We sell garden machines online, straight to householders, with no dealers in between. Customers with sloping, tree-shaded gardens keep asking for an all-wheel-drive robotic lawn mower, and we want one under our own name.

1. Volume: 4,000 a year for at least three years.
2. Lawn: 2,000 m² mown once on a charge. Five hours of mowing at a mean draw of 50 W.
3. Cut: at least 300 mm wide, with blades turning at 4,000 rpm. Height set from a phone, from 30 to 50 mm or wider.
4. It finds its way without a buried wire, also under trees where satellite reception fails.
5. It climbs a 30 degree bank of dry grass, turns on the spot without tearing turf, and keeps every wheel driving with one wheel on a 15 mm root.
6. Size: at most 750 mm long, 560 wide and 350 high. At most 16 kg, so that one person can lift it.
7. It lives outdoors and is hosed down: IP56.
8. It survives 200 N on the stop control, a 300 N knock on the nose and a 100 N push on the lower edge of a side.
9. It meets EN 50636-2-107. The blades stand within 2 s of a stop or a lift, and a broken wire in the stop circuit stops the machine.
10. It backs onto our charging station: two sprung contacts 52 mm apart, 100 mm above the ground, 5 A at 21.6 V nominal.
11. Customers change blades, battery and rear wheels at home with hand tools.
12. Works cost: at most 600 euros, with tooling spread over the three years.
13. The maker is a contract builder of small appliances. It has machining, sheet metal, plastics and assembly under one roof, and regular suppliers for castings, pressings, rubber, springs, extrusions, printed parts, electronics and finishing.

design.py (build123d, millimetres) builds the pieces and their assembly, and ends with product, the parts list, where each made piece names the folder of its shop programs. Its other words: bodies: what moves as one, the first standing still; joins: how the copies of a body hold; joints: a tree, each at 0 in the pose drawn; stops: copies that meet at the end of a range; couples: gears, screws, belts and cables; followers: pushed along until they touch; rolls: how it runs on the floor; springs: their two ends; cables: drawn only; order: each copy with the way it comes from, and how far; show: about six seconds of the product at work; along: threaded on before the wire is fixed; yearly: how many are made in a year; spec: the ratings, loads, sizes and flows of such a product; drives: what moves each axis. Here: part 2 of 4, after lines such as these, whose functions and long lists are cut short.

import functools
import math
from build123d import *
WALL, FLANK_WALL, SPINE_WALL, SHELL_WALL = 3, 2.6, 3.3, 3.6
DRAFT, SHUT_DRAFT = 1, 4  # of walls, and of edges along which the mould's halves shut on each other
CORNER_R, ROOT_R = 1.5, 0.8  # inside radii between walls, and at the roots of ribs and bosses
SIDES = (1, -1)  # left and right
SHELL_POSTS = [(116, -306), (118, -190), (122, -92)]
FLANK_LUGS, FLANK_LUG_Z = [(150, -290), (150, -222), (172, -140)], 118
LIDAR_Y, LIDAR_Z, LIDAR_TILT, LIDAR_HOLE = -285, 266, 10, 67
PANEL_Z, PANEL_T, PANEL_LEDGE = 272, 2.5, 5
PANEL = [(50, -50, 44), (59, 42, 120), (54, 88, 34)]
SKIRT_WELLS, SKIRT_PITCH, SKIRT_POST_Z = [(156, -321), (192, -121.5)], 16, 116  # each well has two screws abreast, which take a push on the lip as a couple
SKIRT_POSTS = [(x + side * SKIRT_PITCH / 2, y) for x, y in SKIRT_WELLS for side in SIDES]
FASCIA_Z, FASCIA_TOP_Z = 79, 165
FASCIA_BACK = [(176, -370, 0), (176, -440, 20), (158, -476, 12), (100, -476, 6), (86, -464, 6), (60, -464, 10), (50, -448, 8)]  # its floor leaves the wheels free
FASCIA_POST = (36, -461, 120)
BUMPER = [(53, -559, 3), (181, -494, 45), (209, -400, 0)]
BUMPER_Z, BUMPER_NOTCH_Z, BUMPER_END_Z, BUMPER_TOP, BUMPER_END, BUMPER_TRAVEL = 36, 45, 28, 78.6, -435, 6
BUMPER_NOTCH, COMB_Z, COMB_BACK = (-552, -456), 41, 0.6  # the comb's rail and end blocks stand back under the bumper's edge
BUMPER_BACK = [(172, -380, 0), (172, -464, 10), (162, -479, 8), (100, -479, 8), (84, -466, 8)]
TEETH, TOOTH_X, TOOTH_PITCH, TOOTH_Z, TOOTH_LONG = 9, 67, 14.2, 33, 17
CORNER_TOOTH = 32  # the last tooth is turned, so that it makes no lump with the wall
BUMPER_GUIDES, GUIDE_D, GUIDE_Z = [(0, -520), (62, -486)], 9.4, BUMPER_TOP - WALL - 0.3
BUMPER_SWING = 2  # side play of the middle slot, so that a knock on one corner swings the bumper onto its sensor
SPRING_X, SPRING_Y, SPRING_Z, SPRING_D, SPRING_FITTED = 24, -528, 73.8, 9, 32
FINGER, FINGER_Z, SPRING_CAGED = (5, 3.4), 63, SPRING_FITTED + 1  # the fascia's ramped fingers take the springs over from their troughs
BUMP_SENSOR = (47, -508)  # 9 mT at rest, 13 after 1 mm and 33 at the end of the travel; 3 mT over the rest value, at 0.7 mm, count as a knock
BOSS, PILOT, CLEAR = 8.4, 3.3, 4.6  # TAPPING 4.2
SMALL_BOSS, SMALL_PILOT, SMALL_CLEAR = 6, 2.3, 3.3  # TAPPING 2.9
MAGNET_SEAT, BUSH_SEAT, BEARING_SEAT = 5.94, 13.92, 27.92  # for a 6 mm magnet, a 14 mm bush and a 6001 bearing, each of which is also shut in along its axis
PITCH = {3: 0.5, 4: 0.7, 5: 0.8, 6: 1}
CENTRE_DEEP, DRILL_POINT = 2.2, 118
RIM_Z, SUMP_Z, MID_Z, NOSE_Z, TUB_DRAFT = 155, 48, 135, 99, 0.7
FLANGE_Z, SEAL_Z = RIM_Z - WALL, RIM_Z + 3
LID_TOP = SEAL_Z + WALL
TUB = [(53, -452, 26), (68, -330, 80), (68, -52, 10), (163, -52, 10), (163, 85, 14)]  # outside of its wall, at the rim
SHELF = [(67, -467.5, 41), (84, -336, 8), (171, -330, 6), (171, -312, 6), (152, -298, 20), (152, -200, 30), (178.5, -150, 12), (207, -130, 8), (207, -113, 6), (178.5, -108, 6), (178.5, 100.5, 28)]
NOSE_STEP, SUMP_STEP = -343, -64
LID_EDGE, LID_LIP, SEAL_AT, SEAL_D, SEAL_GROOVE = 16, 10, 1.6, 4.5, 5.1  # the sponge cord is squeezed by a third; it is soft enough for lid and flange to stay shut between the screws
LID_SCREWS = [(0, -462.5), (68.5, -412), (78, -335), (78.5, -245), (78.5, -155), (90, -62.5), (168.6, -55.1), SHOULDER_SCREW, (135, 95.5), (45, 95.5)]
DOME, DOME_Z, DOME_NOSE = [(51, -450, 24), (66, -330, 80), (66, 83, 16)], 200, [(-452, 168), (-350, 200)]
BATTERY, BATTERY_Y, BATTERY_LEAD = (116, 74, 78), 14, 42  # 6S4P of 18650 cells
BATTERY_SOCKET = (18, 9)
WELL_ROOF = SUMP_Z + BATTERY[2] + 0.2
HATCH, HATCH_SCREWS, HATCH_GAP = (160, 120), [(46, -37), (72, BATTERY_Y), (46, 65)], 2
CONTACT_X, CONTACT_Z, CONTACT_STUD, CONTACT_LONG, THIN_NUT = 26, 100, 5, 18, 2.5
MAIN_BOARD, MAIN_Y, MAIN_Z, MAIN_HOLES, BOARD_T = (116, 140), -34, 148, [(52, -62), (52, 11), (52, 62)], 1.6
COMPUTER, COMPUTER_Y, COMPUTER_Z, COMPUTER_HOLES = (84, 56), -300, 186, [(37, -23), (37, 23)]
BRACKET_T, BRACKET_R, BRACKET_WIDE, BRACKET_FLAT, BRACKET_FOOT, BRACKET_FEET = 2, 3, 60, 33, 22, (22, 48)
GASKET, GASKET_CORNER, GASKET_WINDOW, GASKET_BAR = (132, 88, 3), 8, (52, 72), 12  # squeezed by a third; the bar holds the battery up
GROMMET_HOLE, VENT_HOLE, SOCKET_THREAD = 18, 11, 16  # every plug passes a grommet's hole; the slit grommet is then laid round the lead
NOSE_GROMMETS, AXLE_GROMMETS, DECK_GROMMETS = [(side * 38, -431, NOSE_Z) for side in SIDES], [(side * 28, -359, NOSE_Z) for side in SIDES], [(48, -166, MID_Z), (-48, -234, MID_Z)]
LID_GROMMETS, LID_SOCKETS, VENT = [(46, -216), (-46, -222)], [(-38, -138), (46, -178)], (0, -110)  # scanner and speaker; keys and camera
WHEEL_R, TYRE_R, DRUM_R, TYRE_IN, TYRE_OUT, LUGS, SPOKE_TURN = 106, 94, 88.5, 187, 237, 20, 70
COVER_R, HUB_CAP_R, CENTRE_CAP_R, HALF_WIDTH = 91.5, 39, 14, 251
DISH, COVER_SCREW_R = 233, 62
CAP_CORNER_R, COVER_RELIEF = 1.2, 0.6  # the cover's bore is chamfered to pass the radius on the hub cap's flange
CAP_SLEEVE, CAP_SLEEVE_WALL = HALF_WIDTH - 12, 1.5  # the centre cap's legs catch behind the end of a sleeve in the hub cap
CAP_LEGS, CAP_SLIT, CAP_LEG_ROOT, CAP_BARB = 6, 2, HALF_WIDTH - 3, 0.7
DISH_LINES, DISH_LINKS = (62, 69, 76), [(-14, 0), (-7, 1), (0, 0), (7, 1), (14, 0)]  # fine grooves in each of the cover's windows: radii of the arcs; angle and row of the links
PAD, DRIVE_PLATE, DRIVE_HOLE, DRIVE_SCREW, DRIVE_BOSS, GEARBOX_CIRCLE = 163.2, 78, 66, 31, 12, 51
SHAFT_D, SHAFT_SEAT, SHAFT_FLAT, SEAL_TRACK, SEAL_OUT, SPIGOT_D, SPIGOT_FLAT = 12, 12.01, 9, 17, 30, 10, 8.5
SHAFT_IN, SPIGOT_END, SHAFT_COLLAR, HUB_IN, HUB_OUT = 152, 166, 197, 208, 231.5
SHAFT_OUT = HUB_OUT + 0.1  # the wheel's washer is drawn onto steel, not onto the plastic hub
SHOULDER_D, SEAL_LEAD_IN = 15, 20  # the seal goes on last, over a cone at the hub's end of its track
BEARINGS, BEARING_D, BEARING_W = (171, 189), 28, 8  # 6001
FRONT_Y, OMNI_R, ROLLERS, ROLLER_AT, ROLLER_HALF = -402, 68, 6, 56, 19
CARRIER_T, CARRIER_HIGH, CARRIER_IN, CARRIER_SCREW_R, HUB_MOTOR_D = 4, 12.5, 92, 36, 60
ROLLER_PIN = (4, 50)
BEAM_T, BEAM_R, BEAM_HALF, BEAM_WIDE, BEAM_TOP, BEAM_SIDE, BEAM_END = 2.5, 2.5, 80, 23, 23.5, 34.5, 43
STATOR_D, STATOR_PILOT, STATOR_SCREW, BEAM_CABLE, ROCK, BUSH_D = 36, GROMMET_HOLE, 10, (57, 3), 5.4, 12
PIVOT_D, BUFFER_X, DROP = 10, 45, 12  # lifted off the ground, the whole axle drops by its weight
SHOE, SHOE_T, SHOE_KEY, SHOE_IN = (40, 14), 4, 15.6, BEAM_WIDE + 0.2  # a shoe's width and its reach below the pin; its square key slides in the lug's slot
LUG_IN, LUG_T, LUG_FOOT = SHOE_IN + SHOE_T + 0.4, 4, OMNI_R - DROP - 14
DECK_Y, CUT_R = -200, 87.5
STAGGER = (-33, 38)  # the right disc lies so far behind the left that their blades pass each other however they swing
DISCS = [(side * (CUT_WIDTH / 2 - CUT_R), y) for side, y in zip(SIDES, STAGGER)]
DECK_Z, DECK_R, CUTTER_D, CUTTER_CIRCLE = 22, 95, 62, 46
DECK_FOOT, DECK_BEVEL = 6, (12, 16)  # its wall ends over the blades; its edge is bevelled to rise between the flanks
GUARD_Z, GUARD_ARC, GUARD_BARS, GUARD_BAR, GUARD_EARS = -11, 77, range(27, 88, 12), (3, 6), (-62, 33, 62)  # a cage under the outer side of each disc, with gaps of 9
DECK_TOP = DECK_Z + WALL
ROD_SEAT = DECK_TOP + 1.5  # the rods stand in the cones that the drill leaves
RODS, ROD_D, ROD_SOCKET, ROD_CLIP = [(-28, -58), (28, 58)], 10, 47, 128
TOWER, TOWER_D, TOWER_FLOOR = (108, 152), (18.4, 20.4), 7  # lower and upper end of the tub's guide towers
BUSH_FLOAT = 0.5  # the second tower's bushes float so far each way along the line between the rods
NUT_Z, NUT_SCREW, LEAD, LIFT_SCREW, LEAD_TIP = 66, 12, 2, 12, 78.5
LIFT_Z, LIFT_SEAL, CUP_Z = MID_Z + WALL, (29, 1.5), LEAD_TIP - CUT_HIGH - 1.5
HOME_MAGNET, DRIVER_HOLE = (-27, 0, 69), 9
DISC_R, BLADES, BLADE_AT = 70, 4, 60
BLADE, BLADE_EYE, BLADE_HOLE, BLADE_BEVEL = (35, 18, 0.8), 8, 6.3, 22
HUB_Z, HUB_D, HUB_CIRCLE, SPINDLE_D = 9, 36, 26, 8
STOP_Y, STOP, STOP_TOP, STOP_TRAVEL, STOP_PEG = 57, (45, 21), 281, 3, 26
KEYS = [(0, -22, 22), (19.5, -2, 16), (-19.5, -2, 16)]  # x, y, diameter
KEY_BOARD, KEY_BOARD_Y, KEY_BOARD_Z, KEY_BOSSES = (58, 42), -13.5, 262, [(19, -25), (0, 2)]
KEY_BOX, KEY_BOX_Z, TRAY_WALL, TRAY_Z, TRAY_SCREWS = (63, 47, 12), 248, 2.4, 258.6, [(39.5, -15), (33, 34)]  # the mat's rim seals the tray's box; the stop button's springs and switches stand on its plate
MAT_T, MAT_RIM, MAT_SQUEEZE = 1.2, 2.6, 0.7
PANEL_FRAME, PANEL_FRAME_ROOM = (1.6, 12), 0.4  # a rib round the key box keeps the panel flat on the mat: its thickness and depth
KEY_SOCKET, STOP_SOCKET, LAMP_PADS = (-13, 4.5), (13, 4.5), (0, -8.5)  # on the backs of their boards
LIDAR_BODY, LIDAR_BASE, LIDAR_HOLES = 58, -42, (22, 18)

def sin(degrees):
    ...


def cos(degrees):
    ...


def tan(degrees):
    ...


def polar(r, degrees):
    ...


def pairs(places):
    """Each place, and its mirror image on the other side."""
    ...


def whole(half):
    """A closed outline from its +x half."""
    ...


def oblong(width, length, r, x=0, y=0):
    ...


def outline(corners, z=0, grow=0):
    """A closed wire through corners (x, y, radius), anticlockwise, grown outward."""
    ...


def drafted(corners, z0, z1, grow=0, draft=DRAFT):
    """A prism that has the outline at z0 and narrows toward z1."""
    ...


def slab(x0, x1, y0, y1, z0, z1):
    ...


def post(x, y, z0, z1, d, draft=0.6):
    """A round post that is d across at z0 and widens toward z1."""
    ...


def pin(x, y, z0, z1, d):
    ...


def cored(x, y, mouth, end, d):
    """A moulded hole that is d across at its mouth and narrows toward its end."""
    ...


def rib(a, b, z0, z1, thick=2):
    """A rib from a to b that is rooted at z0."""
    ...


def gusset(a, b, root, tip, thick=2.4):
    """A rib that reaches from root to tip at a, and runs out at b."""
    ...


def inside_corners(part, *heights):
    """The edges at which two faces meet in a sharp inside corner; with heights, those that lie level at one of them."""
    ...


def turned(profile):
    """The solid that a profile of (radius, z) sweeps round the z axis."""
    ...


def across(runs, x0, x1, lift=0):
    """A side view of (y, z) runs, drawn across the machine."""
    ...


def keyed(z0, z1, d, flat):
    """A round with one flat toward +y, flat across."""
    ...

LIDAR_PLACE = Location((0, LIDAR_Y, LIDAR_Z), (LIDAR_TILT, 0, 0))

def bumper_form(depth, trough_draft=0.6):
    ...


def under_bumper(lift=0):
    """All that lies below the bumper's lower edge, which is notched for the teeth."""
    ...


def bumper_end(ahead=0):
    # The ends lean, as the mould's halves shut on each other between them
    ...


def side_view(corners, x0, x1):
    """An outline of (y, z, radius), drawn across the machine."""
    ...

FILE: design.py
def comb():
    """The left one: a rail with its end block, and teeth that point ahead."""
    (start, end), root, plate = BUMPER_NOTCH, BUMPER_NOTCH_Z + 0.5, BUMPER_TOP - WALL
    edge = [(start - 1, root + 1, 0), (start - 1, COMB_Z, 0), (end - 0.5, COMB_Z, 0), (end, BUMPER_END_Z, 4), (BUMPER_END - 1, BUMPER_END_Z, 1), (BUMPER_END - 0.7, root + 1, 0)]
    parts = [band(whole(BUMPER), root, BUMPER_END_Z - 1, 0.3 - WALL, -COMB_BACK) & side_view(edge, 0, 270)]
    front = outline(whole(BUMPER), 0, -COMB_BACK)
    behind_rail = Solid.make_loft([outline(whole(BUMPER), z, -COMB_BACK - back) for z, back in ((TOOTH_Z - 1, 0.4), (root + 2, 0.2), (plate + 1, 1.8))], ruled=True)
    for x in (TOOTH_X + k * TOOTH_PITCH for k in range(TEETH)):
        tip = min(v.Y for v in front.intersect(Edge.make_line((x, -600), (x, -420))))
        back, turn = tip + TOOTH_LONG, CORNER_TOOTH if x > BUMPER[1][0] - TOOTH_PITCH / 2 else 0
        flank = side_view([(back - 30, plate + 1, 0), (back - 30, TOOTH_Z, 0), (back, TOOTH_Z, 5), (back + 0.5, plate + 1, 0)], x - 4, x + 4)
        parts.append((rib((x, back - 28), (x, back + 2), plate + 0.3, TOOTH_Z - 0.5, 4.4) & flank).rotate(Axis((x, tip, 0), (0, 0, 1)), turn) & behind_rail)
    return parts


@functools.cache
def make_bumper():
    plate = BUMPER_TOP - WALL
    with BuildPart() as bumper:
        add(bumper_form(0))
        add([bumper_form(WALL), under_bumper()], mode=Mode.SUBTRACT)
        add([piece for part in comb() for piece in (part, part.mirror(Plane.YZ))])
        add([bumper_end(), drafted(whole(BUMPER_BACK[::-1]), plate - 1, 80, draft=0)], mode=Mode.SUBTRACT)
        add([drafted(oblong(GUIDE_D + (0.4 if x else 2 * BUMPER_SWING), GUIDE_D + 0.1 + BUMPER_TRAVEL, GUIDE_D / 2 - 0.1, x, y - BUMPER_TRAVEL / 2), plate - 1, 80, draft=0) for x, y in pairs(BUMPER_GUIDES)], mode=Mode.SUBTRACT)
        window = (FINGER[0] + 1.4, FINGER[1] + BUMPER_TRAVEL + 1.4)
        add([drafted(oblong(*window, 0, side * SPRING_X, SPRING_Y + SPRING_FITTED + (FINGER[1] - BUMPER_TRAVEL) / 2), FINGER_Z, 80, draft=-0.6) for side in SIDES], mode=Mode.SUBTRACT)
        add([post(x, y, plate - 2, plate + 1, 10) for x, y in pairs([BUMP_SENSOR])])
        add([pin(x, y, plate - 0.1, 80, MAGNET_SEAT) for x, y in pairs([BUMP_SENSOR])], mode=Mode.SUBTRACT)
    return bumper.part


# ================================================================ chassis
def tub_body(depth):
    """The tub under its flange: a sump at the tail, a floor over the deck, and a pocket over the front axle."""
    foot, crest = CORNER_R + WALL - depth, CORNER_R + depth
    floors = [(-480, NOSE_Z + depth), (NOSE_STEP - depth, NOSE_Z + depth, foot), (NOSE_STEP + 1 - depth, MID_Z + depth, crest), (SUMP_STEP + depth, MID_Z + depth, crest),
              (SUMP_STEP + 1.5 + depth, SUMP_Z + depth, foot), (110, SUMP_Z + depth), (110, 170), (-480, 170)]
    body = drafted(whole(TUB), FLANGE_Z + 2 * depth, 40, 2 * depth * tan(TUB_DRAFT) - depth, TUB_DRAFT) & side_view(floors, -200, 200)
    return body.fillet(foot, [body.faces().sort_by(Axis.Z)[0].edges().sort_by(Axis.Y)[-1]])


def band(corners, z0, z1, inner, outer, draft=0.6):
    """A rib that is rooted at z0 and runs all round an outline."""
    return drafted(corners, z0, z1, outer, draft).cut(drafted(corners, z0, z1, inner, -draft))


def battery_well(depth):
    body = drafted(oblong(BATTERY[0] + 3.2, BATTERY[1] + 3.2, 4, 0, BATTERY_Y), SUMP_Z - 1 + depth, WELL_ROOF + depth, depth, TUB_DRAFT)
    return body if depth else body.fillet(CORNER_R, body.faces().sort_by(Axis.Z)[-1].edges())


def pivot_lug(way):
    """One of the two slotted lugs that guide the front axle's shoes: the rear one has gussets, the front one the buttresses for the fascia."""
    y = FRONT_Y + way * (LUG_IN + LUG_T / 2)
    plate = drafted(oblong(70, LUG_T, 0, 0, y), NOSE_Z + 1, LUG_FOOT - 1, (NOSE_Z + 1 - OMNI_R) * tan(0.6) - 0.12, 0.6)
    shape = Plane.XZ.offset(-y - 5) * Solid.extrude(Face(outline(whole([(16, LUG_FOOT, 6), (26, NOSE_Z + 1, 0)]))), (0, 0, 10))
    if way > 0:
        return [plate & shape, *(gusset((x, y), (x, y + 22), NOSE_Z + 1, LUG_FOOT + 4, 2.8) for x in (-12, 12))]
    buttress = across([[p] for p in ((y, NOSE_Z + 2), (y, LUG_FOOT + 4), (FASCIA_BACK[-1][1] + 0.1, FASCIA_Z - 3), (y - 30, FASCIA_Z - 3), (y - 30, NOSE_Z + 2))], -20, 20)
    return [plate & shape, *(rib((x, y - 1), (x, FASCIA_BACK[-1][1] + 0.1), NOSE_Z + 1, LUG_FOOT, 3.2) & buttress for x in (-12, 12))]


LUG_EDGE = 8.6


def flank_lug(x, y):
    side = math.copysign(1, x)
    lug = drafted(oblong(3, 22, 0, x - side * (1.5 - 0.04), y), FLANGE_Z + 1, FLANK_LUG_Z - 8, (FLANGE_Z + 1 - FLANK_LUG_Z) * tan(0.6) - 0.08, 0.6)
    slot = outline([(-2.6, FLANK_LUG_Z - 9), (2.6, FLANK_LUG_Z - 9), (2.3, FLANK_LUG_Z + 2.3, 2), (-2.3, FLANK_LUG_Z + 2.3, 2)], -10)
    gussets = [gusset((x - side * 1.5, y + edge), (x - side * 20, y + edge), FLANGE_Z + 1, FLANK_LUG_Z - 6) for edge in (LUG_EDGE, -LUG_EDGE)]
    return lug.cut(Plane((x, y, 0), x_dir=(0, 1, 0), z_dir=(1, 0, 0)) * Solid.extrude(Face(slot), (0, 0, 20))).fuse(*gussets)


def drive_screws():
    return [(i * DRIVE_SCREW, j * DRIVE_SCREW) for i in (1, -1) for j in (1, -1)]


def rear_place(side):
    return Location((0, 0, WHEEL_R), (0, 90 * side, 0))


def hanging_posts():
    return pairs([*((x, y, SKIRT_POST_Z) for x, y in SKIRT_POSTS), FASCIA_POST])


def main_holes():
    return [(x, MAIN_Y + y) for x, y in pairs(MAIN_HOLES)]


TAIL_Y = TUB[-1][1] + 0.2  # the pad for the charging contacts


def pad(face, half, foot):
    """A flat on the wall that faces +y, rounded into the flange."""
    return side_view([(face - 2.5, foot), (face, foot), (face, FLANGE_Z, CORNER_R), (face + 3, FLANGE_Z), (face + 3, FLANGE_Z + 1), (face - 2.5, FLANGE_Z + 1)], -half, half)


def tub_side_holes():
    """The holes that lie across the pull, by the way their cores draw: the drives on both sides, the contacts, the pivot."""
    holes = {way: [rear_place(side) * hole for hole in (pin(0, 0, 150, PAD + 1, DRIVE_HOLE), *(cored(x, y, PAD + DRIVE_BOSS, PAD - 1.6, PILOT) for x, y in drive_screws()))] for way, side in (("+X", 1), ("-X", -1))}
    holes["+Y"] = [Location((x, TAIL_Y, CONTACT_Z), (-90, 0, 0)) * pin(0, 0, -10, 5, 5.3) for x in (CONTACT_X, -CONTACT_X)]
    slot = oblong(SHOE_KEY + 0.4, SHOE_KEY + DROP + 0.6, 1.5, 0, 0.3 - DROP / 2)
    holes["-Y"] = [Location((0, FRONT_Y, OMNI_R), (90, 0, 0)) * drafted(slot, -LUG_IN - LUG_T - 2, 60, draft=0)]
    return holes


def tower_bores():
    """Seats for the guide bushes: round in the first tower, and drawn out toward the first in the second."""
    (low, high), eye, (first, second) = TOWER, BUSH_D / 2 + 0.04, (Vector(x, DECK_Y + y) for x, y in RODS)

    def side(seat):
        return [(eye + 0.4, low), (eye, low + 0.8), (eye, low + TOWER_FLOOR), (seat - 0.32, low + TOWER_FLOOR), (seat, high - 8), (seat, high - 0.8), (seat + 0.4, high)]

    loose = side(BUSH_SEAT / 2 + 0.1)
    end = Pos(0, BUSH_FLOAT) * Solid.revolve(Face(Wire.make_polygon([(r, 0, z) for r, z in [(0, low), *loose, (0, high)]])), 180, Axis.Z)
    middle = Solid.extrude(Face(Wire.make_polygon([(r, -BUSH_FLOAT, z) for r, z in whole(loose)])), (0, 2 * BUSH_FLOAT, 0))
    along = Plane(second, x_dir=(second - first).cross(Vector(0, 0, 1)), z_dir=(0, 0, 1))
    return [Pos(first) * turned([(0, low), *side(BUSH_SEAT / 2), (0, high)]), along * middle.fuse(end, Rot(0, 0, 180) * end).clean()]


@functools.cache
def make_tub():
    rods, low, (seal, cord) = [(x, DECK_Y + y) for x, y in RODS], TOWER[0], LIFT_SEAL
    with BuildPart() as tub:
        add([tub_body(0), drafted(whole(SHELF), FLANGE_Z, RIM_Z, draft=0)])
        fillet(inside_corners(tub.part), CORNER_R)
        # Ribs under the shelves, lugs for the flanks, posts for skirts and fascia; a beam runs across from each skirt's posts to the other's
        add([rib((side * 66, y), (side * x, y), FLANGE_Z + 1, FLANGE_Z - 14, 2.4) for side in (1, -1) for x, y in (*((x - 2, y + LUG_EDGE) for x, y in FLANK_LUGS), (162, -78))])
        add([flank_lug(x, y) for x, y in pairs(FLANK_LUGS)] + pivot_lug(1) + pivot_lug(-1))
        add([post(x, y, z, FLANGE_Z + 1, BOSS) for x, y, z in hanging_posts()])
        add([rib((-x, y), (x, y), FLANGE_Z + 1, SKIRT_POST_Z + 1.2, 3) for x, y in SKIRT_POSTS[::2]])
        add([gusset((x, y), (0.92 * x, y + 17), FLANGE_Z + 1, SKIRT_POST_Z + 1.2) for x, y in pairs(SKIRT_POSTS[1::2])])
        add([rib((x, y), (0.9 * x, TUB[0][1] + 3), FLANGE_Z + 1, z + 1.2, 2.4) for x, y, z in pairs([FASCIA_POST])])
        add([post(x, y, SEAL_Z - 16, SEAL_Z, BOSS - 0.4) for x, y in pairs(LID_SCREWS)])
        add(tub_body(WALL), mode=Mode.SUBTRACT)
        # The battery's well, the guide towers and the bosses inside
        add(battery_well(WALL))
        fillet(inside_corners(tub.part, SUMP_Z + WALL), CORNER_R)
        add([post(x, y, z, MID_Z + 1, d) for x, y in rods for z, d in zip(TOWER, TOWER_D)])
        add([Pos(x, y) * gusset(polar(8, a), polar(34, a), MID_Z + 1, low + 3) for x, y in rods for a in range(0, 360, 90)])
        add([post(x, y, SUMP_Z + 15, SUMP_Z + 1, BOSS) for x, y in pairs(HATCH_SCREWS)])
        fillet(inside_corners(tub.part), ROOT_R)
        add([post(x, y, MAIN_Z, (MID_Z if y < SUMP_STEP else WELL_ROOF) + 1, SMALL_BOSS + 0.6) for x, y in main_holes()])
        # Pads for the drives and the charging contacts, and the grooves for the seals
        add([*(Rot(0, 0, -90 * side) * pad(PAD, 41, 62) for side in SIDES), pad(TAIL_Y, 40, CONTACT_Z - 14)])
        add([rear_place(side) * post(x, y, PAD + DRIVE_BOSS, PAD - 1, BOSS) for side in SIDES for x, y in drive_screws()])
        add([band(whole(TUB), RIM_Z - 0.5, SEAL_Z, SEAL_AT + a, SEAL_AT + b) for a, b in ((-4.3, -SEAL_GROOVE / 2), (SEAL_GROOVE / 2, 4.1))])
        add(Pos(0, DECK_Y, LIFT_Z) * turned([(seal / 2, 1), (seal / 2, -0.76 * cord), (seal / 2 + 1.4 * cord, -0.76 * cord), (seal / 2 + 1.4 * cord, 1)]), mode=Mode.SUBTRACT)
        add([battery_well(0), drafted(oblong(*BATTERY_SOCKET, 1, 0, BATTERY_LEAD), WELL_ROOF - 1, WELL_ROOF + 4, draft=0)], mode=Mode.SUBTRACT)
        add([*(cored(x, y, SUMP_Z, SUMP_Z + 12.6, PILOT) for x, y in pairs(HATCH_SCREWS)),
             *(cored(x, y, MAIN_Z, (MID_Z if y < SUMP_STEP else WELL_ROOF) + WALL - 0.5, SMALL_PILOT) for x, y in main_holes()),
             *(cored(x, y, SEAL_Z, SEAL_Z - 14, PILOT) for x, y in pairs(LID_SCREWS)),
             *(hole for x, y, z in hanging_posts() for hole in (cored(x, y, z, z + 14.5, PILOT), cored(x, y, RIM_Z, z + 17, 4.8))),
             *(pin(x, y, FLANGE_Z - 1, RIM_Z + 1, CLEAR) for x, y in pairs(SHELL_POSTS)),
             *(pin(x, y, z - 1, z + WALL + 1, GROMMET_HOLE) for x, y, z in NOSE_GROMMETS + AXLE_GROMMETS + DECK_GROMMETS),
             *(pin(x, DECK_Y, MID_Z - 1, MID_Z + WALL + 1, d) for x, d in ((0, 12.2), (LIFT_SCREW, 3.4), (-LIFT_SCREW, 3.4))),
             *tower_bores()], mode=Mode.SUBTRACT)
        add([hole for holes in tub_side_holes().values() for hole in holes], mode=Mode.SUBTRACT)
    return tub.part


def make_lid_seal():
    path = outline(whole(TUB), (RIM_Z + SEAL_Z) / 2, SEAL_AT)
    with BuildPart() as seal:
        with BuildSketch(Plane(path @ 0, z_dir=path % 0)):
            Circle(SEAL_D / 2)
        sweep(path=path)
    return seal.part

def bracket_feet():
    """Where the scanner's bracket stands on the lid: its front foot lies lower than its rear one."""
    flat = LIDAR_PLACE * Pos(0, 0, LIDAR_BASE - BRACKET_T)
    return [(x, (flat * Pos(0, way * BRACKET_FEET[1])).position.Y, (flat * Pos(0, way * BRACKET_FLAT)).position.Z) for way in (-1, 1) for x in (BRACKET_FEET[0], -BRACKET_FEET[0])]


def dome(depth):
    (y0, z0), (y1, z1) = DOME_NOSE
    roof = across([[p] for p in ((y0 - 10, 140), (120, 140), (120, z1 - depth), (y1 + depth / 6, z1 - depth), (y0 - 10, z0 - 3.2 - 1.05 * depth))], -100, 100)
    body = drafted(whole(DOME), LID_TOP - 1 - depth, DOME_Z + 2, -depth, 4) & roof
    return body.fillet(CORNER_R + WALL - depth, [edge for edge in body.edges() if edge.bounding_box().min.Z > LID_TOP])


@functools.cache
def make_lid():
    computer = [(x, COMPUTER_Y + y) for x, y in pairs(COMPUTER_HOLES)]
    with BuildPart() as lid:
        add([drafted(whole(TUB), SEAL_Z, LID_TOP, LID_EDGE - 0.2, 0), dome(0)])
        fillet(inside_corners(lid.part), CORNER_R)
        add([rib((side * 62, y), (side * 156, y), LID_TOP - 1, LID_TOP + 7, 2).cut(slab(-115, 115, y - 5, y + 5, 0, 300)) for side in (1, -1) for y in (8, 40)])
        # Lips locate it in the tub, and keep its flat wings down on the seal between the screws
        add(band(whole(TUB), SEAL_Z + 1, SEAL_Z - LID_LIP, -WALL - 2.9, -WALL - 0.5).cut(slab(-80, 80, -500, 120, 100, 200)))
        add([post(x, y, z, DOME_Z - 1, SMALL_BOSS + 0.6, 1.5) for x, y, z in bracket_feet()])
        add(dome(WALL), mode=Mode.SUBTRACT)
        add([post(x, y, COMPUTER_Z, DOME_Z - 2, SMALL_BOSS) for x, y in computer])
        fillet(inside_corners(lid.part), ROOT_R)
        add([*(hole for x, y, z in bracket_feet() for hole in (cored(x, y, z, z - 8.5, SMALL_PILOT), cored(x, y, DOME_Z - WALL, z - 10.5, 4))),
             *(cored(x, y, COMPUTER_Z, DOME_Z - 2.5, SMALL_PILOT) for x, y in computer),
             *(pin(x, y, SEAL_Z - 1, LID_TOP + 1, CLEAR) for x, y in pairs(LID_SCREWS)),
             *(pin(x, y, DOME_Z - 4, DOME_Z + 1, d) for places, d in ((LID_GROMMETS, GROMMET_HOLE), (LID_SOCKETS, SOCKET_THREAD + 0.2), ([VENT], VENT_HOLE)) for x, y in places)], mode=Mode.SUBTRACT)
    return lid.part


def make_battery_hatch():
    under = SUMP_Z - HATCH_GAP
    with BuildPart() as hatch:
        with BuildSketch(Plane.XY.offset(under - WALL)):
            with Locations((0, BATTERY_Y)):
                RectangleRounded(*HATCH, 12)
        extrude(amount=WALL)
        add([pin(x, y, under - 1, SUMP_Z, BOSS - 1) for x, y in pairs(HATCH_SCREWS)])
        add([rib((-HATCH[0] / 2 + 8, BATTERY_Y + y), (HATCH[0] / 2 - 8, BATTERY_Y + y), under - WALL + 1, under - WALL - 6) for y in (-39, -13, 13, 39)])
        add([pin(x, y, under - 5, SUMP_Z + 1, CLEAR) for x, y in pairs(HATCH_SCREWS)], mode=Mode.SUBTRACT)
    return hatch.part


def make_hatch_gasket():
    with BuildPart() as gasket:
        with BuildSketch():
            RectangleRounded(*GASKET[:2], GASKET_CORNER)
            with GridLocations(GASKET_WINDOW[0] + GASKET_BAR, 0, 2, 1):
                RectangleRounded(*GASKET_WINDOW, GASKET_CORNER / 2, mode=Mode.SUBTRACT)
        extrude(amount=GASKET[2])
    return gasket.part


BOOT_GRIP, BOOT_TOP = 7, DOME_Z - WALL - 1


def make_rod_boot():
    """Stretched over a guide tower, it shuts the rod's way off from the tub and holds the upper bush down; the lid keeps it on."""
    grip, low, shoulder = TOWER_D[1] / 2 - 0.5, TOWER[1] - BOOT_GRIP, TOWER[1] + 1
    with BuildPart() as boot:
        add(turned([(grip + 0.6, low), (grip + 2.2, low), (grip + 2, shoulder + 1.5), (11, shoulder + 3), (10.4, BOOT_TOP - 1.5), (9, BOOT_TOP), (0, BOOT_TOP), (0, BOOT_TOP - 1.8),
                    (8.6, BOOT_TOP - 1.8), (9, shoulder), (grip, shoulder), (grip + 0.1, low + 1)]))
    return boot.part


CONTACT_PROFILE = [(0, -CONTACT_LONG), (CONTACT_STUD / 2 - 0.5, -CONTACT_LONG), (CONTACT_STUD / 2, 0.5 - CONTACT_LONG), (CONTACT_STUD / 2, 0), (8, 0), (8, 2), (6.5, 3.5), (0, 3.5)]


def make_charging_contact():
    with BuildPart() as contact:
        add(turned(CONTACT_PROFILE))
    return contact.part


def make_scanner_bracket():
    """A plate that holds the scanner at its tilt, with two level feet; z = 0 is its underside."""
    with BuildPart() as bracket:
        with BuildSketch(Plane.YZ):
            with BuildLine():
                reach = BRACKET_FOOT
                FilletPolyline((-BRACKET_FLAT - reach * cos(LIDAR_TILT), reach * sin(LIDAR_TILT)), (-BRACKET_FLAT, 0), (0, 0), radius=BRACKET_R + BRACKET_T)
                FilletPolyline((0, 0), (BRACKET_FLAT, 0), (BRACKET_FLAT + reach * cos(LIDAR_TILT), -reach * sin(LIDAR_TILT)), radius=BRACKET_R)
                offset(amount=BRACKET_T, side=Side.LEFT)
            make_face()
        extrude(amount=BRACKET_WIDE / 2, both=True)
        add([pin(x, y, -1, 3, 3.4) for x, y in lidar_holes()], mode=Mode.SUBTRACT)
        add([BRACKET_PLACE.inverse() * pin(x, y, z - 1, z + 3, 3.6) for x, y, z in bracket_feet()], mode=Mode.SUBTRACT)
    return bracket.part


BRACKET_PLACE = LIDAR_PLACE * Pos(0, 0, LIDAR_BASE - BRACKET_T)


def lidar_holes():
    return [(i * LIDAR_HOLES[0], j * LIDAR_HOLES[1]) for i in (1, -1) for j in (1, -1)]


# ================================================================ rear drives and wheels
def gearbox_screws():
    return [polar(GEARBOX_CIRCLE / 2, a) for a in range(0, 360, 90)]


HOUSING_ENDS, SEAT_FLOORS, SEAT_STOCK = (PAD - 3, BEARINGS[1] + 2 * BEARING_W + 0.5), (BEARINGS[0] + BEARING_W, BEARINGS[1]), 0.3


@functools.cache
def housing_moulding():
    face, nose, seat = PAD + 4, HOUSING_ENDS[1], BEARING_SEAT / 2
    raw, inner, outer = seat - SEAT_STOCK, SEAT_FLOORS[0] - SEAT_STOCK, SEAT_FLOORS[1] + SEAT_STOCK
    with BuildPart() as housing:
        add([drafted(oblong(DRIVE_PLATE, DRIVE_PLATE, 9), PAD, face, draft=1), post(0, 0, nose, face - 1, 34.6, 0.7)])
        add(turned([(30.3, PAD + 1), (30.4, PAD - 3), (32.4, PAD - 3), (32.85, PAD - 2), (32.85, PAD + 1)]))
        add([post(x, y, PAD + 15, face - 1, BOSS) for x, y in gearbox_screws()] + [post(x, y, PAD + DRIVE_BOSS + WALL, face - 1, 13.4, DRAFT) for x, y in drive_screws()])
        for a in range(0, 360, 45):
            reach = GEARBOX_CIRCLE / 2 - 3 if a % 90 == 0 else DRIVE_SCREW / cos(45) - 3
            add(rib(polar(16, a), polar(reach, a), face - 1, nose - 2, 2.6) & turned([(0, PAD), (42, PAD), (42, PAD + 13), (15, nose - 4), (0, nose - 4)]))
        fillet([edge for edge in inside_corners(housing.part) if edge.center().Z > PAD + 1], ROOT_R)
        add(turned([(0, PAD - 1), (seat + 0.5, PAD - 1), (seat + 0.3, BEARINGS[0] - 0.5), (raw, BEARINGS[0] + 0.5), (raw - 0.1, inner), (12.75, inner),
                    (12.6, outer), (raw - 0.1, outer), (raw, SHAFT_COLLAR - 1.5), (seat + 0.3, SHAFT_COLLAR + 0.5), (SEAL_OUT / 2 - 0.06, SHAFT_COLLAR + 0.5),
                    (SEAL_OUT / 2 + 0.06, nose - 0.5), (SEAL_OUT / 2 + 0.5, nose), (0, nose)]), mode=Mode.SUBTRACT)
        add(turned([(34, PAD - 1), (34, PAD + 1.5), (36.7, PAD + 1.5), (36.7, PAD - 1)]), mode=Mode.SUBTRACT)
        add([cored(x, y, PAD, PAD + 13.3, PILOT) for x, y in gearbox_screws()] + [post(x, y, PAD + DRIVE_BOSS, PAD - 1, BOSS + 0.6) for x, y in drive_screws()], mode=Mode.SUBTRACT)
        add([pin(x, y, PAD, nose, CLEAR) for x, y in drive_screws()], mode=Mode.SUBTRACT)
    return housing.part


def make_drive_housing():
    with BuildPart() as housing:
        add(housing_moulding())
        add([pin(0, 0, floor, end, BEARING_SEAT) for floor, end in zip(SEAT_FLOORS, HOUSING_ENDS)], mode=Mode.SUBTRACT)
    return housing.part


CLIP_AT, CLIP_GROOVE = BEARINGS[0] - 1.1, 11.5  # DIN 471, 12 x 1
TRACK_END = HUB_IN - (SEAL_TRACK - SHOULDER_D) / 2 / tan(SEAL_LEAD_IN)
SHAFT_PROFILE = [(0, SHAFT_IN), (SPIGOT_D / 2 - 0.5, SHAFT_IN), (SPIGOT_D / 2, SHAFT_IN + 0.5), (SPIGOT_D / 2, SPIGOT_END), (SHAFT_D / 2 - 0.5, SPIGOT_END), (SHAFT_SEAT / 2, SPIGOT_END + 0.5),
                 (SHAFT_SEAT / 2, CLIP_AT), (CLIP_GROOVE / 2, CLIP_AT), (CLIP_GROOVE / 2, BEARINGS[0]), (SHAFT_SEAT / 2, BEARINGS[0]), (SHAFT_SEAT / 2, SHAFT_COLLAR), (SHOULDER_D / 2, SHAFT_COLLAR),
                 (SEAL_TRACK / 2, SHAFT_COLLAR + 0.5), (SEAL_TRACK / 2, TRACK_END), (SHOULDER_D / 2, HUB_IN), (SHAFT_D / 2, HUB_IN), (SHAFT_D / 2, SHAFT_OUT - 0.5), (SHAFT_D / 2 - 0.5, SHAFT_OUT), (0, SHAFT_OUT)]
SHAFT_FLATS = [(SPIGOT_FLAT - SPIGOT_D / 2, SHAFT_IN - 1, SPIGOT_END - 2), (SHAFT_FLAT / 2, HUB_IN + 4, SHAFT_OUT + 1)]  # height over the axis, from, to; the wheel's end has two
SHAFT_TAP = (6, 18)


def tapped(z, way, d, deep):
    """A tapped blind hole in an end face at z, that goes in along way."""
    core = d - PITCH[d]
    return turned([(0, z), (d / 2, z), (d / 2, z + way * deep), (core / 2, z + way * deep), (core / 2, z + way * (deep + 3)), (0, z + way * (deep + 3 + core / 2 / tan(DRILL_POINT / 2)))])


def centre_hole(z, way):
    return turned([(0, z), (CENTRE_DEEP * tan(30), z), (0, z + way * CENTRE_DEEP)])


def make_wheel_shaft():
    with BuildPart() as shaft:
        add(turned(SHAFT_PROFILE))
        flats = [slab(-9, 9, high, 9, z0, z1) for high, z0, z1 in SHAFT_FLATS]
        add(flats + [flats[1].mirror(Plane.XZ), tapped(SHAFT_OUT, -1, *SHAFT_TAP), centre_hole(SHAFT_IN, 1)], mode=Mode.SUBTRACT)
    return shaft.part


def drum_r(z):
    return DRUM_R - (z - TYRE_IN) * tan(0.6)


def tyre_keys(grow):
    """Ribs on the rim's drum that turn the tyre."""
    key = drafted(oblong(4, 4, 0, DRUM_R + 0.3, 0), TYRE_IN - 0.5, TYRE_OUT - 2 + 3 * grow / 0.05, grow, 0.7)
    return [Rot(0, 0, k * 36) * key for k in range(10)]


def cover_screws():
    return [polar(COVER_SCREW_R, a) for a in range(0, 360, 90)]


def dish_lines():
    section, pitch = [(-0.3, -0.4), (0.3, -0.4), (0.5, 0.2), (-0.5, 0.2)], DISH_LINES[1] - DISH_LINES[0]
    arcs = [Rot(0, 0, -21) * Solid.revolve(Face(Wire.make_polygon([(r + s, 0, DISH + h) for s, h in section])), 42, Axis.Z) for r in DISH_LINES]
    links = [Rot(0, 0, a) * Solid.extrude(Face(Wire.make_polygon([(DISH_LINES[row], s, DISH + h) for s, h in section])), (pitch, 0, 0)) for a, row in DISH_LINKS]
    return [Rot(0, 0, a) * line for a in range(45, 360, 90) for line in arcs + links]


def make_wheel_rim():
    seat, flat = HUB_OUT, (SHAFT_D + SHAFT_FLAT) / 2 + 0.1
    with BuildPart() as rim:
        add(turned([(DRUM_R + 3.5, TYRE_IN - 2.5), (DRUM_R + 3.5, TYRE_IN), (DRUM_R, TYRE_IN), (drum_r(TYRE_OUT), TYRE_OUT), (82, TYRE_OUT), (78, DISH), (16, DISH), (14.5, seat), (0, seat), (0, DISH - WALL - 1),
                    (15.5, DISH - WALL - 1), (17, DISH - WALL), (79.3, DISH - WALL), (83.3, TYRE_OUT - WALL), (drum_r(TYRE_OUT) - WALL, TYRE_OUT - WALL), (DRUM_R - WALL + 0.1, TYRE_IN - 2.5)]))
        add([post(0, 0, HUB_IN, DISH - WALL, 17.6), *tyre_keys(0)])
        under_dish = turned([(0, HUB_IN), (DRUM_R, HUB_IN), (DRUM_R, TYRE_OUT - 1.5), (82.6, TYRE_OUT - 1.5), (78, DISH - 2), (0, DISH - 2)])
        add([rib(polar(8, a), polar(DRUM_R - 2, a), TYRE_OUT, HUB_IN + 5, 2.4) & under_dish for a in range(0, 360, 30) if a % 90])
        add([pin(0, 0, HUB_IN - 1, HUB_IN + 4.5, SHAFT_D + 0.1), keyed(HUB_IN, DISH, SHAFT_D + 0.1, flat) & Rot(0, 0, 180) * keyed(HUB_IN, DISH, SHAFT_D + 0.1, flat),
             *(pin(x, y, DISH - 5, DISH + 1, SMALL_CLEAR) for x, y in cover_screws()), *dish_lines()], mode=Mode.SUBTRACT)
    return rim.part


def lug(z0, z1):
    """One lug of the tread, from the tyre's middle at z0 to its side at z1."""
    return drafted([(TYRE_R - 2, -4.6), (WHEEL_R, -1.3), (WHEEL_R, 1.3), (TYRE_R - 2, 4.6)], z0, z1, draft=0.3)


def make_tyre():
    middle, pitch = (TYRE_IN + TYRE_OUT) / 2, 360 / LUGS
    with BuildPart() as tyre:
        add(turned([(DRUM_R, TYRE_IN), (TYRE_R - 0.8, TYRE_IN), (TYRE_R, middle), (TYRE_R - 0.8, TYRE_OUT), (drum_r(TYRE_OUT), TYRE_OUT)]))
        add([Rot(0, 0, k * pitch + 2) * lug(middle, TYRE_OUT) for k in range(LUGS)] + [Rot(0, 0, (k + 0.5) * pitch + 2) * lug(middle, TYRE_IN) for k in range(LUGS)])
        add(tyre_keys(0.05), mode=Mode.SUBTRACT)
    return tyre.part


def cover_window(grow):
    corners = [(*polar(r, 45 + a), c) for r, a, c in ((30, -25, 0), (58, -23, 3), (120, -23, 0), (120, 23, 0), (58, 23, 3), (30, 25, 0))]
    return drafted(corners, 250, 230, grow + 0.2, 2) & turned([(HUB_CAP_R + 2.6 - grow, 229), (COVER_R - 5 + grow, 229), (COVER_R - 4.2 + grow, 251), (HUB_CAP_R + 2.2 - grow, 251)])


def make_wheel_cover():
    """The ring with four spokes, which holds the tyre on the rim and the hub cap on the dish."""
    low = TYRE_OUT + 0.05
    with BuildPart() as cover:
        add(turned([(HUB_CAP_R + 0.2, low + COVER_RELIEF), (HUB_CAP_R + 0.2 + COVER_RELIEF, low), (COVER_R, low), (COVER_R - 0.2, 241), (COVER_R - 1.5, 242.3), (COVER_R - 3, 242), (58, 247), (HUB_CAP_R + 0.4, 244)]))
        add([Rot(0, 0, a) * cover_window(0) for a in range(0, 360, 90)], mode=Mode.SUBTRACT)
        hollow = turned([(HUB_CAP_R + 2.9, low - 1), (COVER_R - 5.6, low - 1), (COVER_R - 5.8, 240), (58, 244.6), (HUB_CAP_R + 3.1, 242)])
        add(hollow.cut(*(Rot(0, 0, a) * cover_window(2.2) for a in range(0, 360, 90))), mode=Mode.SUBTRACT)
        add([post(x, y, DISH, 244.9, SMALL_BOSS) for x, y in cover_screws()])
        add([cored(x, y, DISH, 244, SMALL_PILOT) for x, y in cover_screws()], mode=Mode.SUBTRACT)
        add([Rot(0, 0, a) * Pos(73, 0, 244.5) * Rot(0, 9.5, 0) * drafted(oblong(12, 2.4, 0), 1, -0.8, draft=14, grow=0.3) for a in range(0, 360, 90)], mode=Mode.SUBTRACT)
    return cover.part


def make_hub_cap():
    r, hole = HUB_CAP_R, CENTRE_CAP_R + 0.15
    with BuildPart() as cap:
        add(turned([(r + 2.4, DISH), (r + 2.3, TYRE_OUT), (r, TYRE_OUT), (r - 0.4, HALF_WIDTH - 2), (r - 1.8, HALF_WIDTH - 0.6), (hole + 0.4, HALF_WIDTH), (hole, HALF_WIDTH - 0.5),
                    (hole + 0.12, CAP_SLEEVE), (hole + CAP_SLEEVE_WALL - 0.1, CAP_SLEEVE), (hole + CAP_SLEEVE_WALL, HALF_WIDTH - 2.4), (r - 2.7, HALF_WIDTH - 3), (r - 2, DISH)]))
        fillet(inside_corners(cap.part), CAP_CORNER_R)
    return cap.part


CAP_BEAD = CAP_SLEEVE - CAP_BARB


def cap_slits():
    slit = drafted(oblong(CENTRE_CAP_R / 2, CAP_SLIT, 0, CENTRE_CAP_R), CAP_LEG_ROOT, HUB_OUT - 1, draft=-SHUT_DRAFT)
    return [Rot(0, 0, (k + 0.5) * 360 / CAP_LEGS) * slit for k in range(CAP_LEGS)]


def make_centre_cap():
    """Its legs spring in through the hub cap and stand on the rim; the backs of their barbs slope, so that it can be prised out."""
    r = CENTRE_CAP_R
    with BuildPart() as cap:
        add(turned([(0, HALF_WIDTH), (r - 0.6, HALF_WIDTH), (r - 0.1, HALF_WIDTH - 0.5), (r + 0.02, CAP_SLEEVE), (r + CAP_BARB, CAP_BEAD), (r + CAP_BARB, CAP_BEAD - 0.8), (r - 0.2, CAP_BEAD - 2.5),
                    (r - 0.4, HUB_OUT), (r - 1.4, HUB_OUT), (r - 1.6, HALF_WIDTH - 1.8), (0, HALF_WIDTH - 1.8)]))
        add(cap_slits(), mode=Mode.SUBTRACT)
        add(slab(-2, 2, r - 1, r + 1, HALF_WIDTH - 0.9, HALF_WIDTH + 1), mode=Mode.SUBTRACT)  # for a blade to prise it out
    return cap.part


# ================================================================ front axle
def carrier_screws():
    return [polar(CARRIER_SCREW_R, a) for a in range(45, 360, 90)]


def make_roller_carrier():
    """Two of these, face to face, hold one row of rollers by their pins."""
    floor, side = ROLLER_AT - 13.5, ROLLER_HALF + 0.6
    notch = [(63, -side, 1), (floor, -side, 3), (floor, side, 3), (63, side, 1), (*polar(OMNI_R - 1.5, 180 / ROLLERS), 20)]
    star = [(x * cos(a) - y * sin(a), x * sin(a) + y * cos(a), r) for a in range(0, 360, 360 // ROLLERS) for x, y, r in notch]
    with BuildPart() as carrier:
        add([drafted(star, CARRIER_T, 0), post(0, 0, CARRIER_HIGH, 1, HUB_MOTOR_D + 5), *(post(x, y, CARRIER_HIGH, 1, BOSS) for x, y in carrier_screws())])
        add([post(0, 0, 0, CARRIER_HIGH, HUB_MOTOR_D + 0.15), *(post(x, y, 0, CARRIER_HIGH, 4.3) for x, y in carrier_screws())], mode=Mode.SUBTRACT)
        add([roller_place(k) * pin(0, 0, -ROLLER_PIN[1] / 2 - 0.3, ROLLER_PIN[1] / 2 + 0.3, ROLLER_PIN[0] + 0.25) for k in range(ROLLERS)], mode=Mode.SUBTRACT)
    return carrier.part


def roller_place(k):
    return Rot(0, 0, k * 360 / ROLLERS) * Pos(ROLLER_AT, 0) * Rot(90, 0, 0)


def make_roller():
    def crown(t):
        return math.sqrt(OMNI_R ** 2 - t * t) - ROLLER_AT, t

    with BuildPart() as roller:
        with BuildSketch(Plane.XZ):
            with BuildLine():
                ThreePointArc(crown(-ROLLER_HALF), crown(0), crown(ROLLER_HALF))
                Polyline(crown(ROLLER_HALF), (ROLLER_PIN[0] / 2, ROLLER_HALF), (ROLLER_PIN[0] / 2, -ROLLER_HALF), crown(-ROLLER_HALF))
            make_face()
            with Locations([(crown(t)[0] - 0.3, t) for t in (-12, -4, 4, 12)]):
                Trapezoid(2.8, 3.2, 78, rotation=90, mode=Mode.SUBTRACT)
        revolve(axis=Axis.Z)
    return roller.part


def stator_screws():
    return [(i * STATOR_SCREW, j * STATOR_SCREW) for i in (1, -1) for j in (1, -1)]


def flange(width, drop, reach):
    """A flange that is bent down from the beam's web; x runs along the bend, and its outside lies at y = reach."""
    outer, start = BEAM_R + BEAM_T, reach - BEAM_R - BEAM_T
    with BuildPart() as bent:
        with BuildSketch(Plane.YZ):
            with Locations((start, BEAM_TOP - outer)):
                Circle(outer)
                Circle(BEAM_R, mode=Mode.SUBTRACT)
                Rectangle(outer, outer, align=Align.MIN, mode=Mode.INTERSECT)
            with Locations((reach, BEAM_TOP - outer)):
                Rectangle(BEAM_T, drop - outer, align=Align.MAX)
        extrude(amount=width / 2, both=True)
    return bent.part


BEAM_WEB = (BEAM_HALF - BEAM_R - BEAM_T, BEAM_WIDE - BEAM_R - BEAM_T)  # half length and half width of its flat
BEAM_RELIEF = 3


def make_axle_beam():
    with BuildPart() as beam:
        add(slab(-BEAM_WEB[0], BEAM_WEB[0], -BEAM_WEB[1], BEAM_WEB[1], BEAM_TOP - BEAM_T, BEAM_TOP))
        add([Rot(0, 0, a) * flange(2 * (BEAM_WEB[0] - BEAM_RELIEF), BEAM_SIDE, BEAM_WIDE) for a in (0, 180)] + [Rot(0, 0, a) * flange(2 * BEAM_WEB[1], BEAM_END, BEAM_HALF) for a in (90, 270)])
        add([Rot(0, 90, 0) * pin(x, y, -100, 100, d) for x, y, d in ((0, 0, STATOR_PILOT), *((x, y, 4.5) for x, y in stator_screws()))], mode=Mode.SUBTRACT)
        add([Rot(-90, 0, 0) * hole for hole in (pin(0, 0, -30, 30, BUSH_D), *(pin(x, -z, 0, 30, GROMMET_HOLE) for x, z in pairs([BEAM_CABLE])))], mode=Mode.SUBTRACT)
    return beam.part


SHOE_OUT, SHOE_CHANNEL = LUG_IN + LUG_T + 0.3, 1


def make_axle_shoe():
    """It lies between beam and lug, and bears on the tub's floor; y is up, z runs outward along the pin. Its cheeks keep the beam upright against the wheels' torque."""
    (wide, below), above, back = SHOE, NOSE_Z - OMNI_R, SHOE_IN + SHOE_T
    with BuildPart() as shoe:
        add(drafted([(wide / 2, -below, 8), (wide / 2, above, 2), (-wide / 2, above, 2), (-wide / 2, -below, 8)], SHOE_IN, back, draft=0.5))
        add(drafted(oblong(SHOE_KEY, SHOE_KEY, 2), back - 1, SHOE_OUT, draft=0.5))
        # A channel passes the flange of the beam's bush
        add([drafted(oblong(BUSH_D + 6.6, 40, 9, 0, -10.7), SHOE_IN - 1, SHOE_IN + SHOE_CHANNEL, draft=0), pin(0, 0, SHOE_IN, SHOE_OUT, PIVOT_D - 0.1)], mode=Mode.SUBTRACT)
    return shoe.part


PIVOT_GRIP = 2 * SHOE_OUT + 0.2
PIVOT_PROFILE = [(0, -2), (6.5, -2), (7, -1.5), (7, 0), (PIVOT_D / 2 - 0.02, 0), (PIVOT_D / 2 - 0.02, PIVOT_GRIP), (4, PIVOT_GRIP), (4, PIVOT_GRIP + 1.05), (PIVOT_D / 2 - 0.02, PIVOT_GRIP + 1.05),
                 (PIVOT_D / 2 - 0.02, PIVOT_GRIP + 3.2), (PIVOT_D / 2 - 0.82, PIVOT_GRIP + 4), (0, PIVOT_GRIP + 4)]


def make_pivot_pin():
    with BuildPart() as pivot:
        add(turned(PIVOT_PROFILE))
        add(centre_hole(PIVOT_PROFILE[-1][1], -1), mode=Mode.SUBTRACT)
    return pivot.part


# ================================================================ cutting deck
def cutter_screws():
    return [(x + dx, y + dy) for x, y in DISCS for dx, dy in (polar(CUTTER_CIRCLE / 2, a) for a in range(45, 360, 90))]


DISC_LINE = Vector(DISCS[0]) - Vector(DISCS[1])
DECK_SPAN, HOOD = DISC_LINE.length, Pos(0, sum(STAGGER) / 2) * Rot(0, 0, math.degrees(math.atan2(DISC_LINE.Y, DISC_LINE.X)))


def deck_form(depth):
    """The hood over both discs, depth under its outside."""
    shape, (inward, drop) = oblong(DECK_SPAN + 2 * DECK_R, 2 * DECK_R, DECK_R - 0.5), DECK_BEVEL
    rings = ((DECK_FOOT - depth, 0.02 * depth - depth), (DECK_TOP - drop - 0.36 * depth, -0.1 - depth), (DECK_TOP - depth, -inward - 0.45 * depth))
    return HOOD * Solid.make_loft([outline(shape, z, grow) for z, grow in rings], ruled=True)


def guard_ears():
    return [polar(DECK_R + 6.5, a) for a in GUARD_EARS]


def guard_places():
    return [Pos(x, y) * Rot(0, 0, turn) for (x, y), turn in zip(DISCS, (0, 180))]


def nut_wells(depth):
    """The lift nut's screws go in from below, up two wells."""
    return [post(0, y, NUT_Z - depth, DECK_TOP - 1 - 2 * depth, 11.4 - 1.6 * depth) for y in (NUT_SCREW, -NUT_SCREW)]


def deck_moulding():
    with BuildPart() as deck:
        add(deck_form(0))
        for place in guard_places():
            add([place * post(x, y, DECK_FOOT + 15, DECK_FOOT, BOSS) for x, y in guard_ears()])
            add([place * rib(polar(DECK_R - 11, a), polar(DECK_R + 4, a), DECK_FOOT, DECK_FOOT + 14, 3) for a in GUARD_EARS])
        add([deck_form(WALL), *(place * cored(x, y, DECK_FOOT, DECK_FOOT + 13.5, PILOT) for place in guard_places() for x, y in guard_ears())], mode=Mode.SUBTRACT)
        fillet(inside_corners(deck.part, DECK_Z), CORNER_R)
        for x, y in DISCS:
            add(Pos(x, y) * turned([(CUTTER_D / 2 + 0.2, DECK_TOP - 1), (CUTTER_D / 2 + 2.8, DECK_TOP - 1), (CUTTER_D / 2 + 2.5, DECK_TOP + 14), (CUTTER_D / 2 + 0.6, DECK_TOP + 14)]))
            add(Pos(x, y) * turned([(30, DECK_Z + 1), (30.2, DECK_Z - 8), (31.8, DECK_Z - 8), (32, DECK_Z + 1)]))
            add([Pos(x, y) * rib(polar(CUTTER_D / 2 + 1.5, a), polar(73, a), DECK_TOP - 1, DECK_TOP + 6) for a in range(0, 360, 60)])
        add(HOOD * rib((-DECK_SPAN / 2 + 32.5, 0), (DECK_SPAN / 2 - 32.5, 0), DECK_TOP - 1, DECK_TOP + 12, 2.4))
        add([rib((x, y), (0, math.copysign(NUT_SCREW, y)), DECK_TOP - 1, DECK_TOP + 16, 2.4) for x, y in RODS])
        add([post(x, y, ROD_SOCKET, DECK_TOP - 1, 15.4) for x, y in RODS] + [post(0, 0, NUT_Z, DECK_TOP - 1, 16), *nut_wells(0)])
        # A post for the magnet, and a shut cup that takes the lead screw's tip
        add([post(*HOME_MAGNET, DECK_TOP - 1, 8), post(0, 0, CUP_Z - WALL, DECK_TOP - 1, 14.6)])
        fillet(inside_corners(deck.part), ROOT_R)
        # Guard teeth comb the grass in at the front
        add([HOOD * drafted(oblong(5, 2, 0, x, 1.5 - DECK_R), DECK_FOOT + 1, -3) for x in range(-70, 85, 14)])
        add([cored(*HOME_MAGNET, HOME_MAGNET[2] - 8, SMALL_PILOT), post(*HOME_MAGNET[:2], HOME_MAGNET[2] - 10, DECK_Z - 1, 4.2),
             *(pin(x, y - DECK_Y, DECK_FOOT + 1, DECK_TOP + 1, DRIVER_HOLE) for x, y in pairs(SHELL_POSTS))], mode=Mode.SUBTRACT)
        add([post(0, 0, CUP_Z, NUT_Z + 1, 10.4), *(cored(x, y, ROD_SOCKET, ROD_SEAT, ROD_D - 0.4) for x, y in RODS), *(pin(x, y, DECK_Z - 1, ROD_SEAT + 1, 5.4) for x, y in RODS),
             *(pin(x, y, DECK_Z - 1, DECK_TOP + 1, 22.2) for x, y in DISCS), *(pin(x, y, DECK_Z - 1, DECK_TOP + 1, 4.5) for x, y in cutter_screws()),
             *nut_wells(WALL), *(pin(0, y, NUT_Z - WALL - 1, NUT_Z + 1, 3.4) for y in (NUT_SCREW, -NUT_SCREW))], mode=Mode.SUBTRACT)
    return deck.part


ROD_R, SEAT_SLOPE = ROD_D / 2, 1 / tan(DRILL_POINT / 2)
ROD_FOOT = ROD_SEAT - 1.5 * SEAT_SLOPE


def make_deck():
    socket = turned([(0, ROD_SEAT - ROD_R * SEAT_SLOPE), (ROD_R + 0.02, ROD_SEAT), (ROD_R + 0.02, ROD_SOCKET), (0, ROD_SOCKET)])
    with BuildPart() as deck:
        add(deck_moulding())
        add([Pos(x, y) * socket for x, y in RODS], mode=Mode.SUBTRACT)
    return deck.part


def make_blade_guard():
    """A wall round the outer side of a disc and bars under it, which run the way of the mowing; the grass enters by slots between them."""
    (thick, high), inside, sector = GUARD_BAR, DECK_R - WALL, [(0, 0), *(polar(2 * DECK_R, a) for a in (-GUARD_ARC, 0, GUARD_ARC))]
    within, lean = pin(0, 0, GUARD_Z, DECK_FOOT, 2 * DECK_R - WALL), (DECK_FOOT - GUARD_Z - high) * tan(SHUT_DRAFT)
    with BuildPart() as guard:
        add(turned([(inside, DECK_FOOT), (inside - lean, GUARD_Z + high), (inside - lean + 0.1, GUARD_Z), (DECK_R - lean - 0.2, GUARD_Z), (DECK_R - 0.05, DECK_FOOT - WALL - 0.5), (DECK_R, DECK_FOOT)])
            & drafted(sector, DECK_FOOT, GUARD_Z))
        slots = [drafted(oblong(b - a - thick, 2 * DECK_R + 2, 0, (a + b) / 2), GUARD_Z - 1, DECK_FOOT - WALL - 1, -0.2) for a, b in zip(GUARD_BARS, GUARD_BARS[1:-1])]
        add(slots, mode=Mode.SUBTRACT)
        add([rib((x, -DECK_R), (x, DECK_R), GUARD_Z + high, GUARD_Z + 0.4, thick) & within for x in GUARD_BARS])
        add(rib((GUARD_BARS[0], 0), (DECK_R - 1.5, 0), GUARD_Z + high, GUARD_Z + 2, thick))
        add([Rot(0, 0, a) * drafted([(inside + 1, -5, 0), (DECK_R + 11, -5, 4.5), (DECK_R + 11, 5, 4.5), (inside + 1, 5, 0)], DECK_FOOT, DECK_FOOT - WALL) for a in GUARD_EARS])
        add([pin(x, y, 0, DECK_FOOT + 1, CLEAR) for x, y in guard_ears()], mode=Mode.SUBTRACT)
    return guard.part


ROD_PROFILE = [(0, ROD_FOOT), (ROD_R - 1.5, ROD_FOOT), (ROD_R, ROD_SEAT), (ROD_R, ROD_CLIP), (4, ROD_CLIP), (4, ROD_CLIP + 1.05), (ROD_R, ROD_CLIP + 1.05), (ROD_R, ROD_CLIP + 3.2), (ROD_R - 0.8, ROD_CLIP + 4), (0, ROD_CLIP + 4)]
ROD_TAP = (5, 12)


def make_guide_rod():
    with BuildPart() as rod:
        add(turned(ROD_PROFILE))
        add(tapped(ROD_FOOT, 1, *ROD_TAP), mode=Mode.SUBTRACT)
    return rod.part


def hub_screws():
    return [polar(HUB_CIRCLE / 2, a) for a in (90, 210, 330)]


HUB_TOP, KEYWAY = DECK_Z - 1, (2, 5.1)
HUB_PROFILE = [(SPINDLE_D / 2, HUB_Z - 2.5), (6.5, HUB_Z - 2.5), (7, HUB_Z - 2), (7, HUB_Z), (HUB_D / 2 - 0.5, HUB_Z), (HUB_D / 2, HUB_Z + 0.5), (HUB_D / 2, HUB_Z + 6.5), (HUB_D / 2 - 0.5, HUB_Z + 7),
               (8, HUB_Z + 7), (8, HUB_TOP - 0.5), (7.5, HUB_TOP), (SPINDLE_D / 2, HUB_TOP)]


def make_disc_hub():
    with BuildPart() as hub:
        add(turned(HUB_PROFILE))
        add([slab(0, KEYWAY[1], -KEYWAY[0] / 2, KEYWAY[0] / 2, 0, 30), *(pin(x, y, 0, 30, 4) for x, y in hub_screws())], mode=Mode.SUBTRACT)
    return hub.part


def blade_pivots():
    return [polar(BLADE_AT, 45 + k * 360 / BLADES) for k in range(BLADES)]


DISC_Z = BLADE[2] + 0.3  # the disc's rim; the blades hang under it

def make_cutting_disc():
    with BuildPart() as disc:
        add(turned([(7.05, HUB_Z - WALL), (35, HUB_Z - WALL), (46, DISC_Z), (DISC_R, DISC_Z), (DISC_R - 0.3, DISC_Z + 7), (DISC_R - 2.3, DISC_Z + 7), (DISC_R - 2.6, DISC_Z + WALL), (46.7, DISC_Z + WALL), (35.7, HUB_Z), (7.05, HUB_Z)]))
        add([post(x, y, DISC_Z + 10, DISC_Z + 1, 10.4) for x, y in blade_pivots()])
        add([*(pin(x, y, 0, DISC_Z + 8, 5) for x, y in blade_pivots()), *(pin(x, y, 0, 12, 4.5) for x, y in hub_screws())], mode=Mode.SUBTRACT)
    return disc.part


def make_blade():
    long, wide, thick = BLADE
    bevel = thick / tan(BLADE_BEVEL)
    with BuildPart() as blade:
        with BuildSketch(Plane.YZ.offset(-BLADE_EYE)):
            Polygon((-wide / 2, 0), (wide / 2, 0), (wide / 2 - bevel, thick), (bevel - wide / 2, thick), align=None)
        extrude(amount=long)
        Cylinder(BLADE_HOLE / 2, 3 * thick, mode=Mode.SUBTRACT)
    return blade.part


# ================================================================ controls and sensors
def oval(z0, z1, grow0, grow1):
    """The stop cap's oval between two heights."""
    return Solid.make_loft([Wire([Edge.make_ellipse(STOP[0] + g, STOP[1] + g, Plane((0, STOP_Y, z)))]) for z, g in ((z0, grow0), (z1, grow1))], ruled=True)


KEY_BOARD_TOP, KEY_BOX_PLAN = KEY_BOARD_Z + BOARD_T, oblong(*KEY_BOX, 0, KEY_BOARD_Y)


def make_key_panel():
    (thick, deep), inside = PANEL_FRAME, TRAY_WALL + PANEL_FRAME_ROOM
    with BuildPart() as panel:
        add([drafted(whole(PANEL), PANEL_Z, PANEL_Z + 1.2, draft=0), drafted(whole(PANEL), PANEL_Z + 1.2, PANEL_Z + PANEL_T, draft=25)])
        add([post(x, y, TRAY_Z, PANEL_Z + 1, SMALL_BOSS) for x, y in pairs(TRAY_SCREWS)])
        # The frame is tied to the two bosses beside it
        add(band(KEY_BOX_PLAN, PANEL_Z + 1, PANEL_Z - deep, inside, inside + thick))
        add([rib((math.copysign(KEY_BOX[0] / 2 + inside + thick / 2, x), y), (x, y), PANEL_Z + 1, PANEL_Z - deep, 4) for x, y in pairs(TRAY_SCREWS[:1])])
        add([oval(PANEL_Z - 0.01, PANEL_Z + 3, 0.3, 0.3), *(pin(x, y, PANEL_Z - 1, PANEL_Z + 3, d + 0.5) for x, y, d in KEYS),
             *(cored(x, y, TRAY_Z, PANEL_Z, SMALL_PILOT) for x, y in pairs(TRAY_SCREWS))], mode=Mode.SUBTRACT)
    return panel.part


def key_box(z0, z1, grow, draft=DRAFT):
    return drafted(KEY_BOX_PLAN, z0, z1, grow, draft)


def tray_grommets():
    return [(x, KEY_BOARD_Y + y, KEY_BOX_Z) for x, y in (KEY_SOCKET, STOP_SOCKET)]


BOX_RIM = PANEL_Z - MAT_RIM + MAT_SQUEEZE
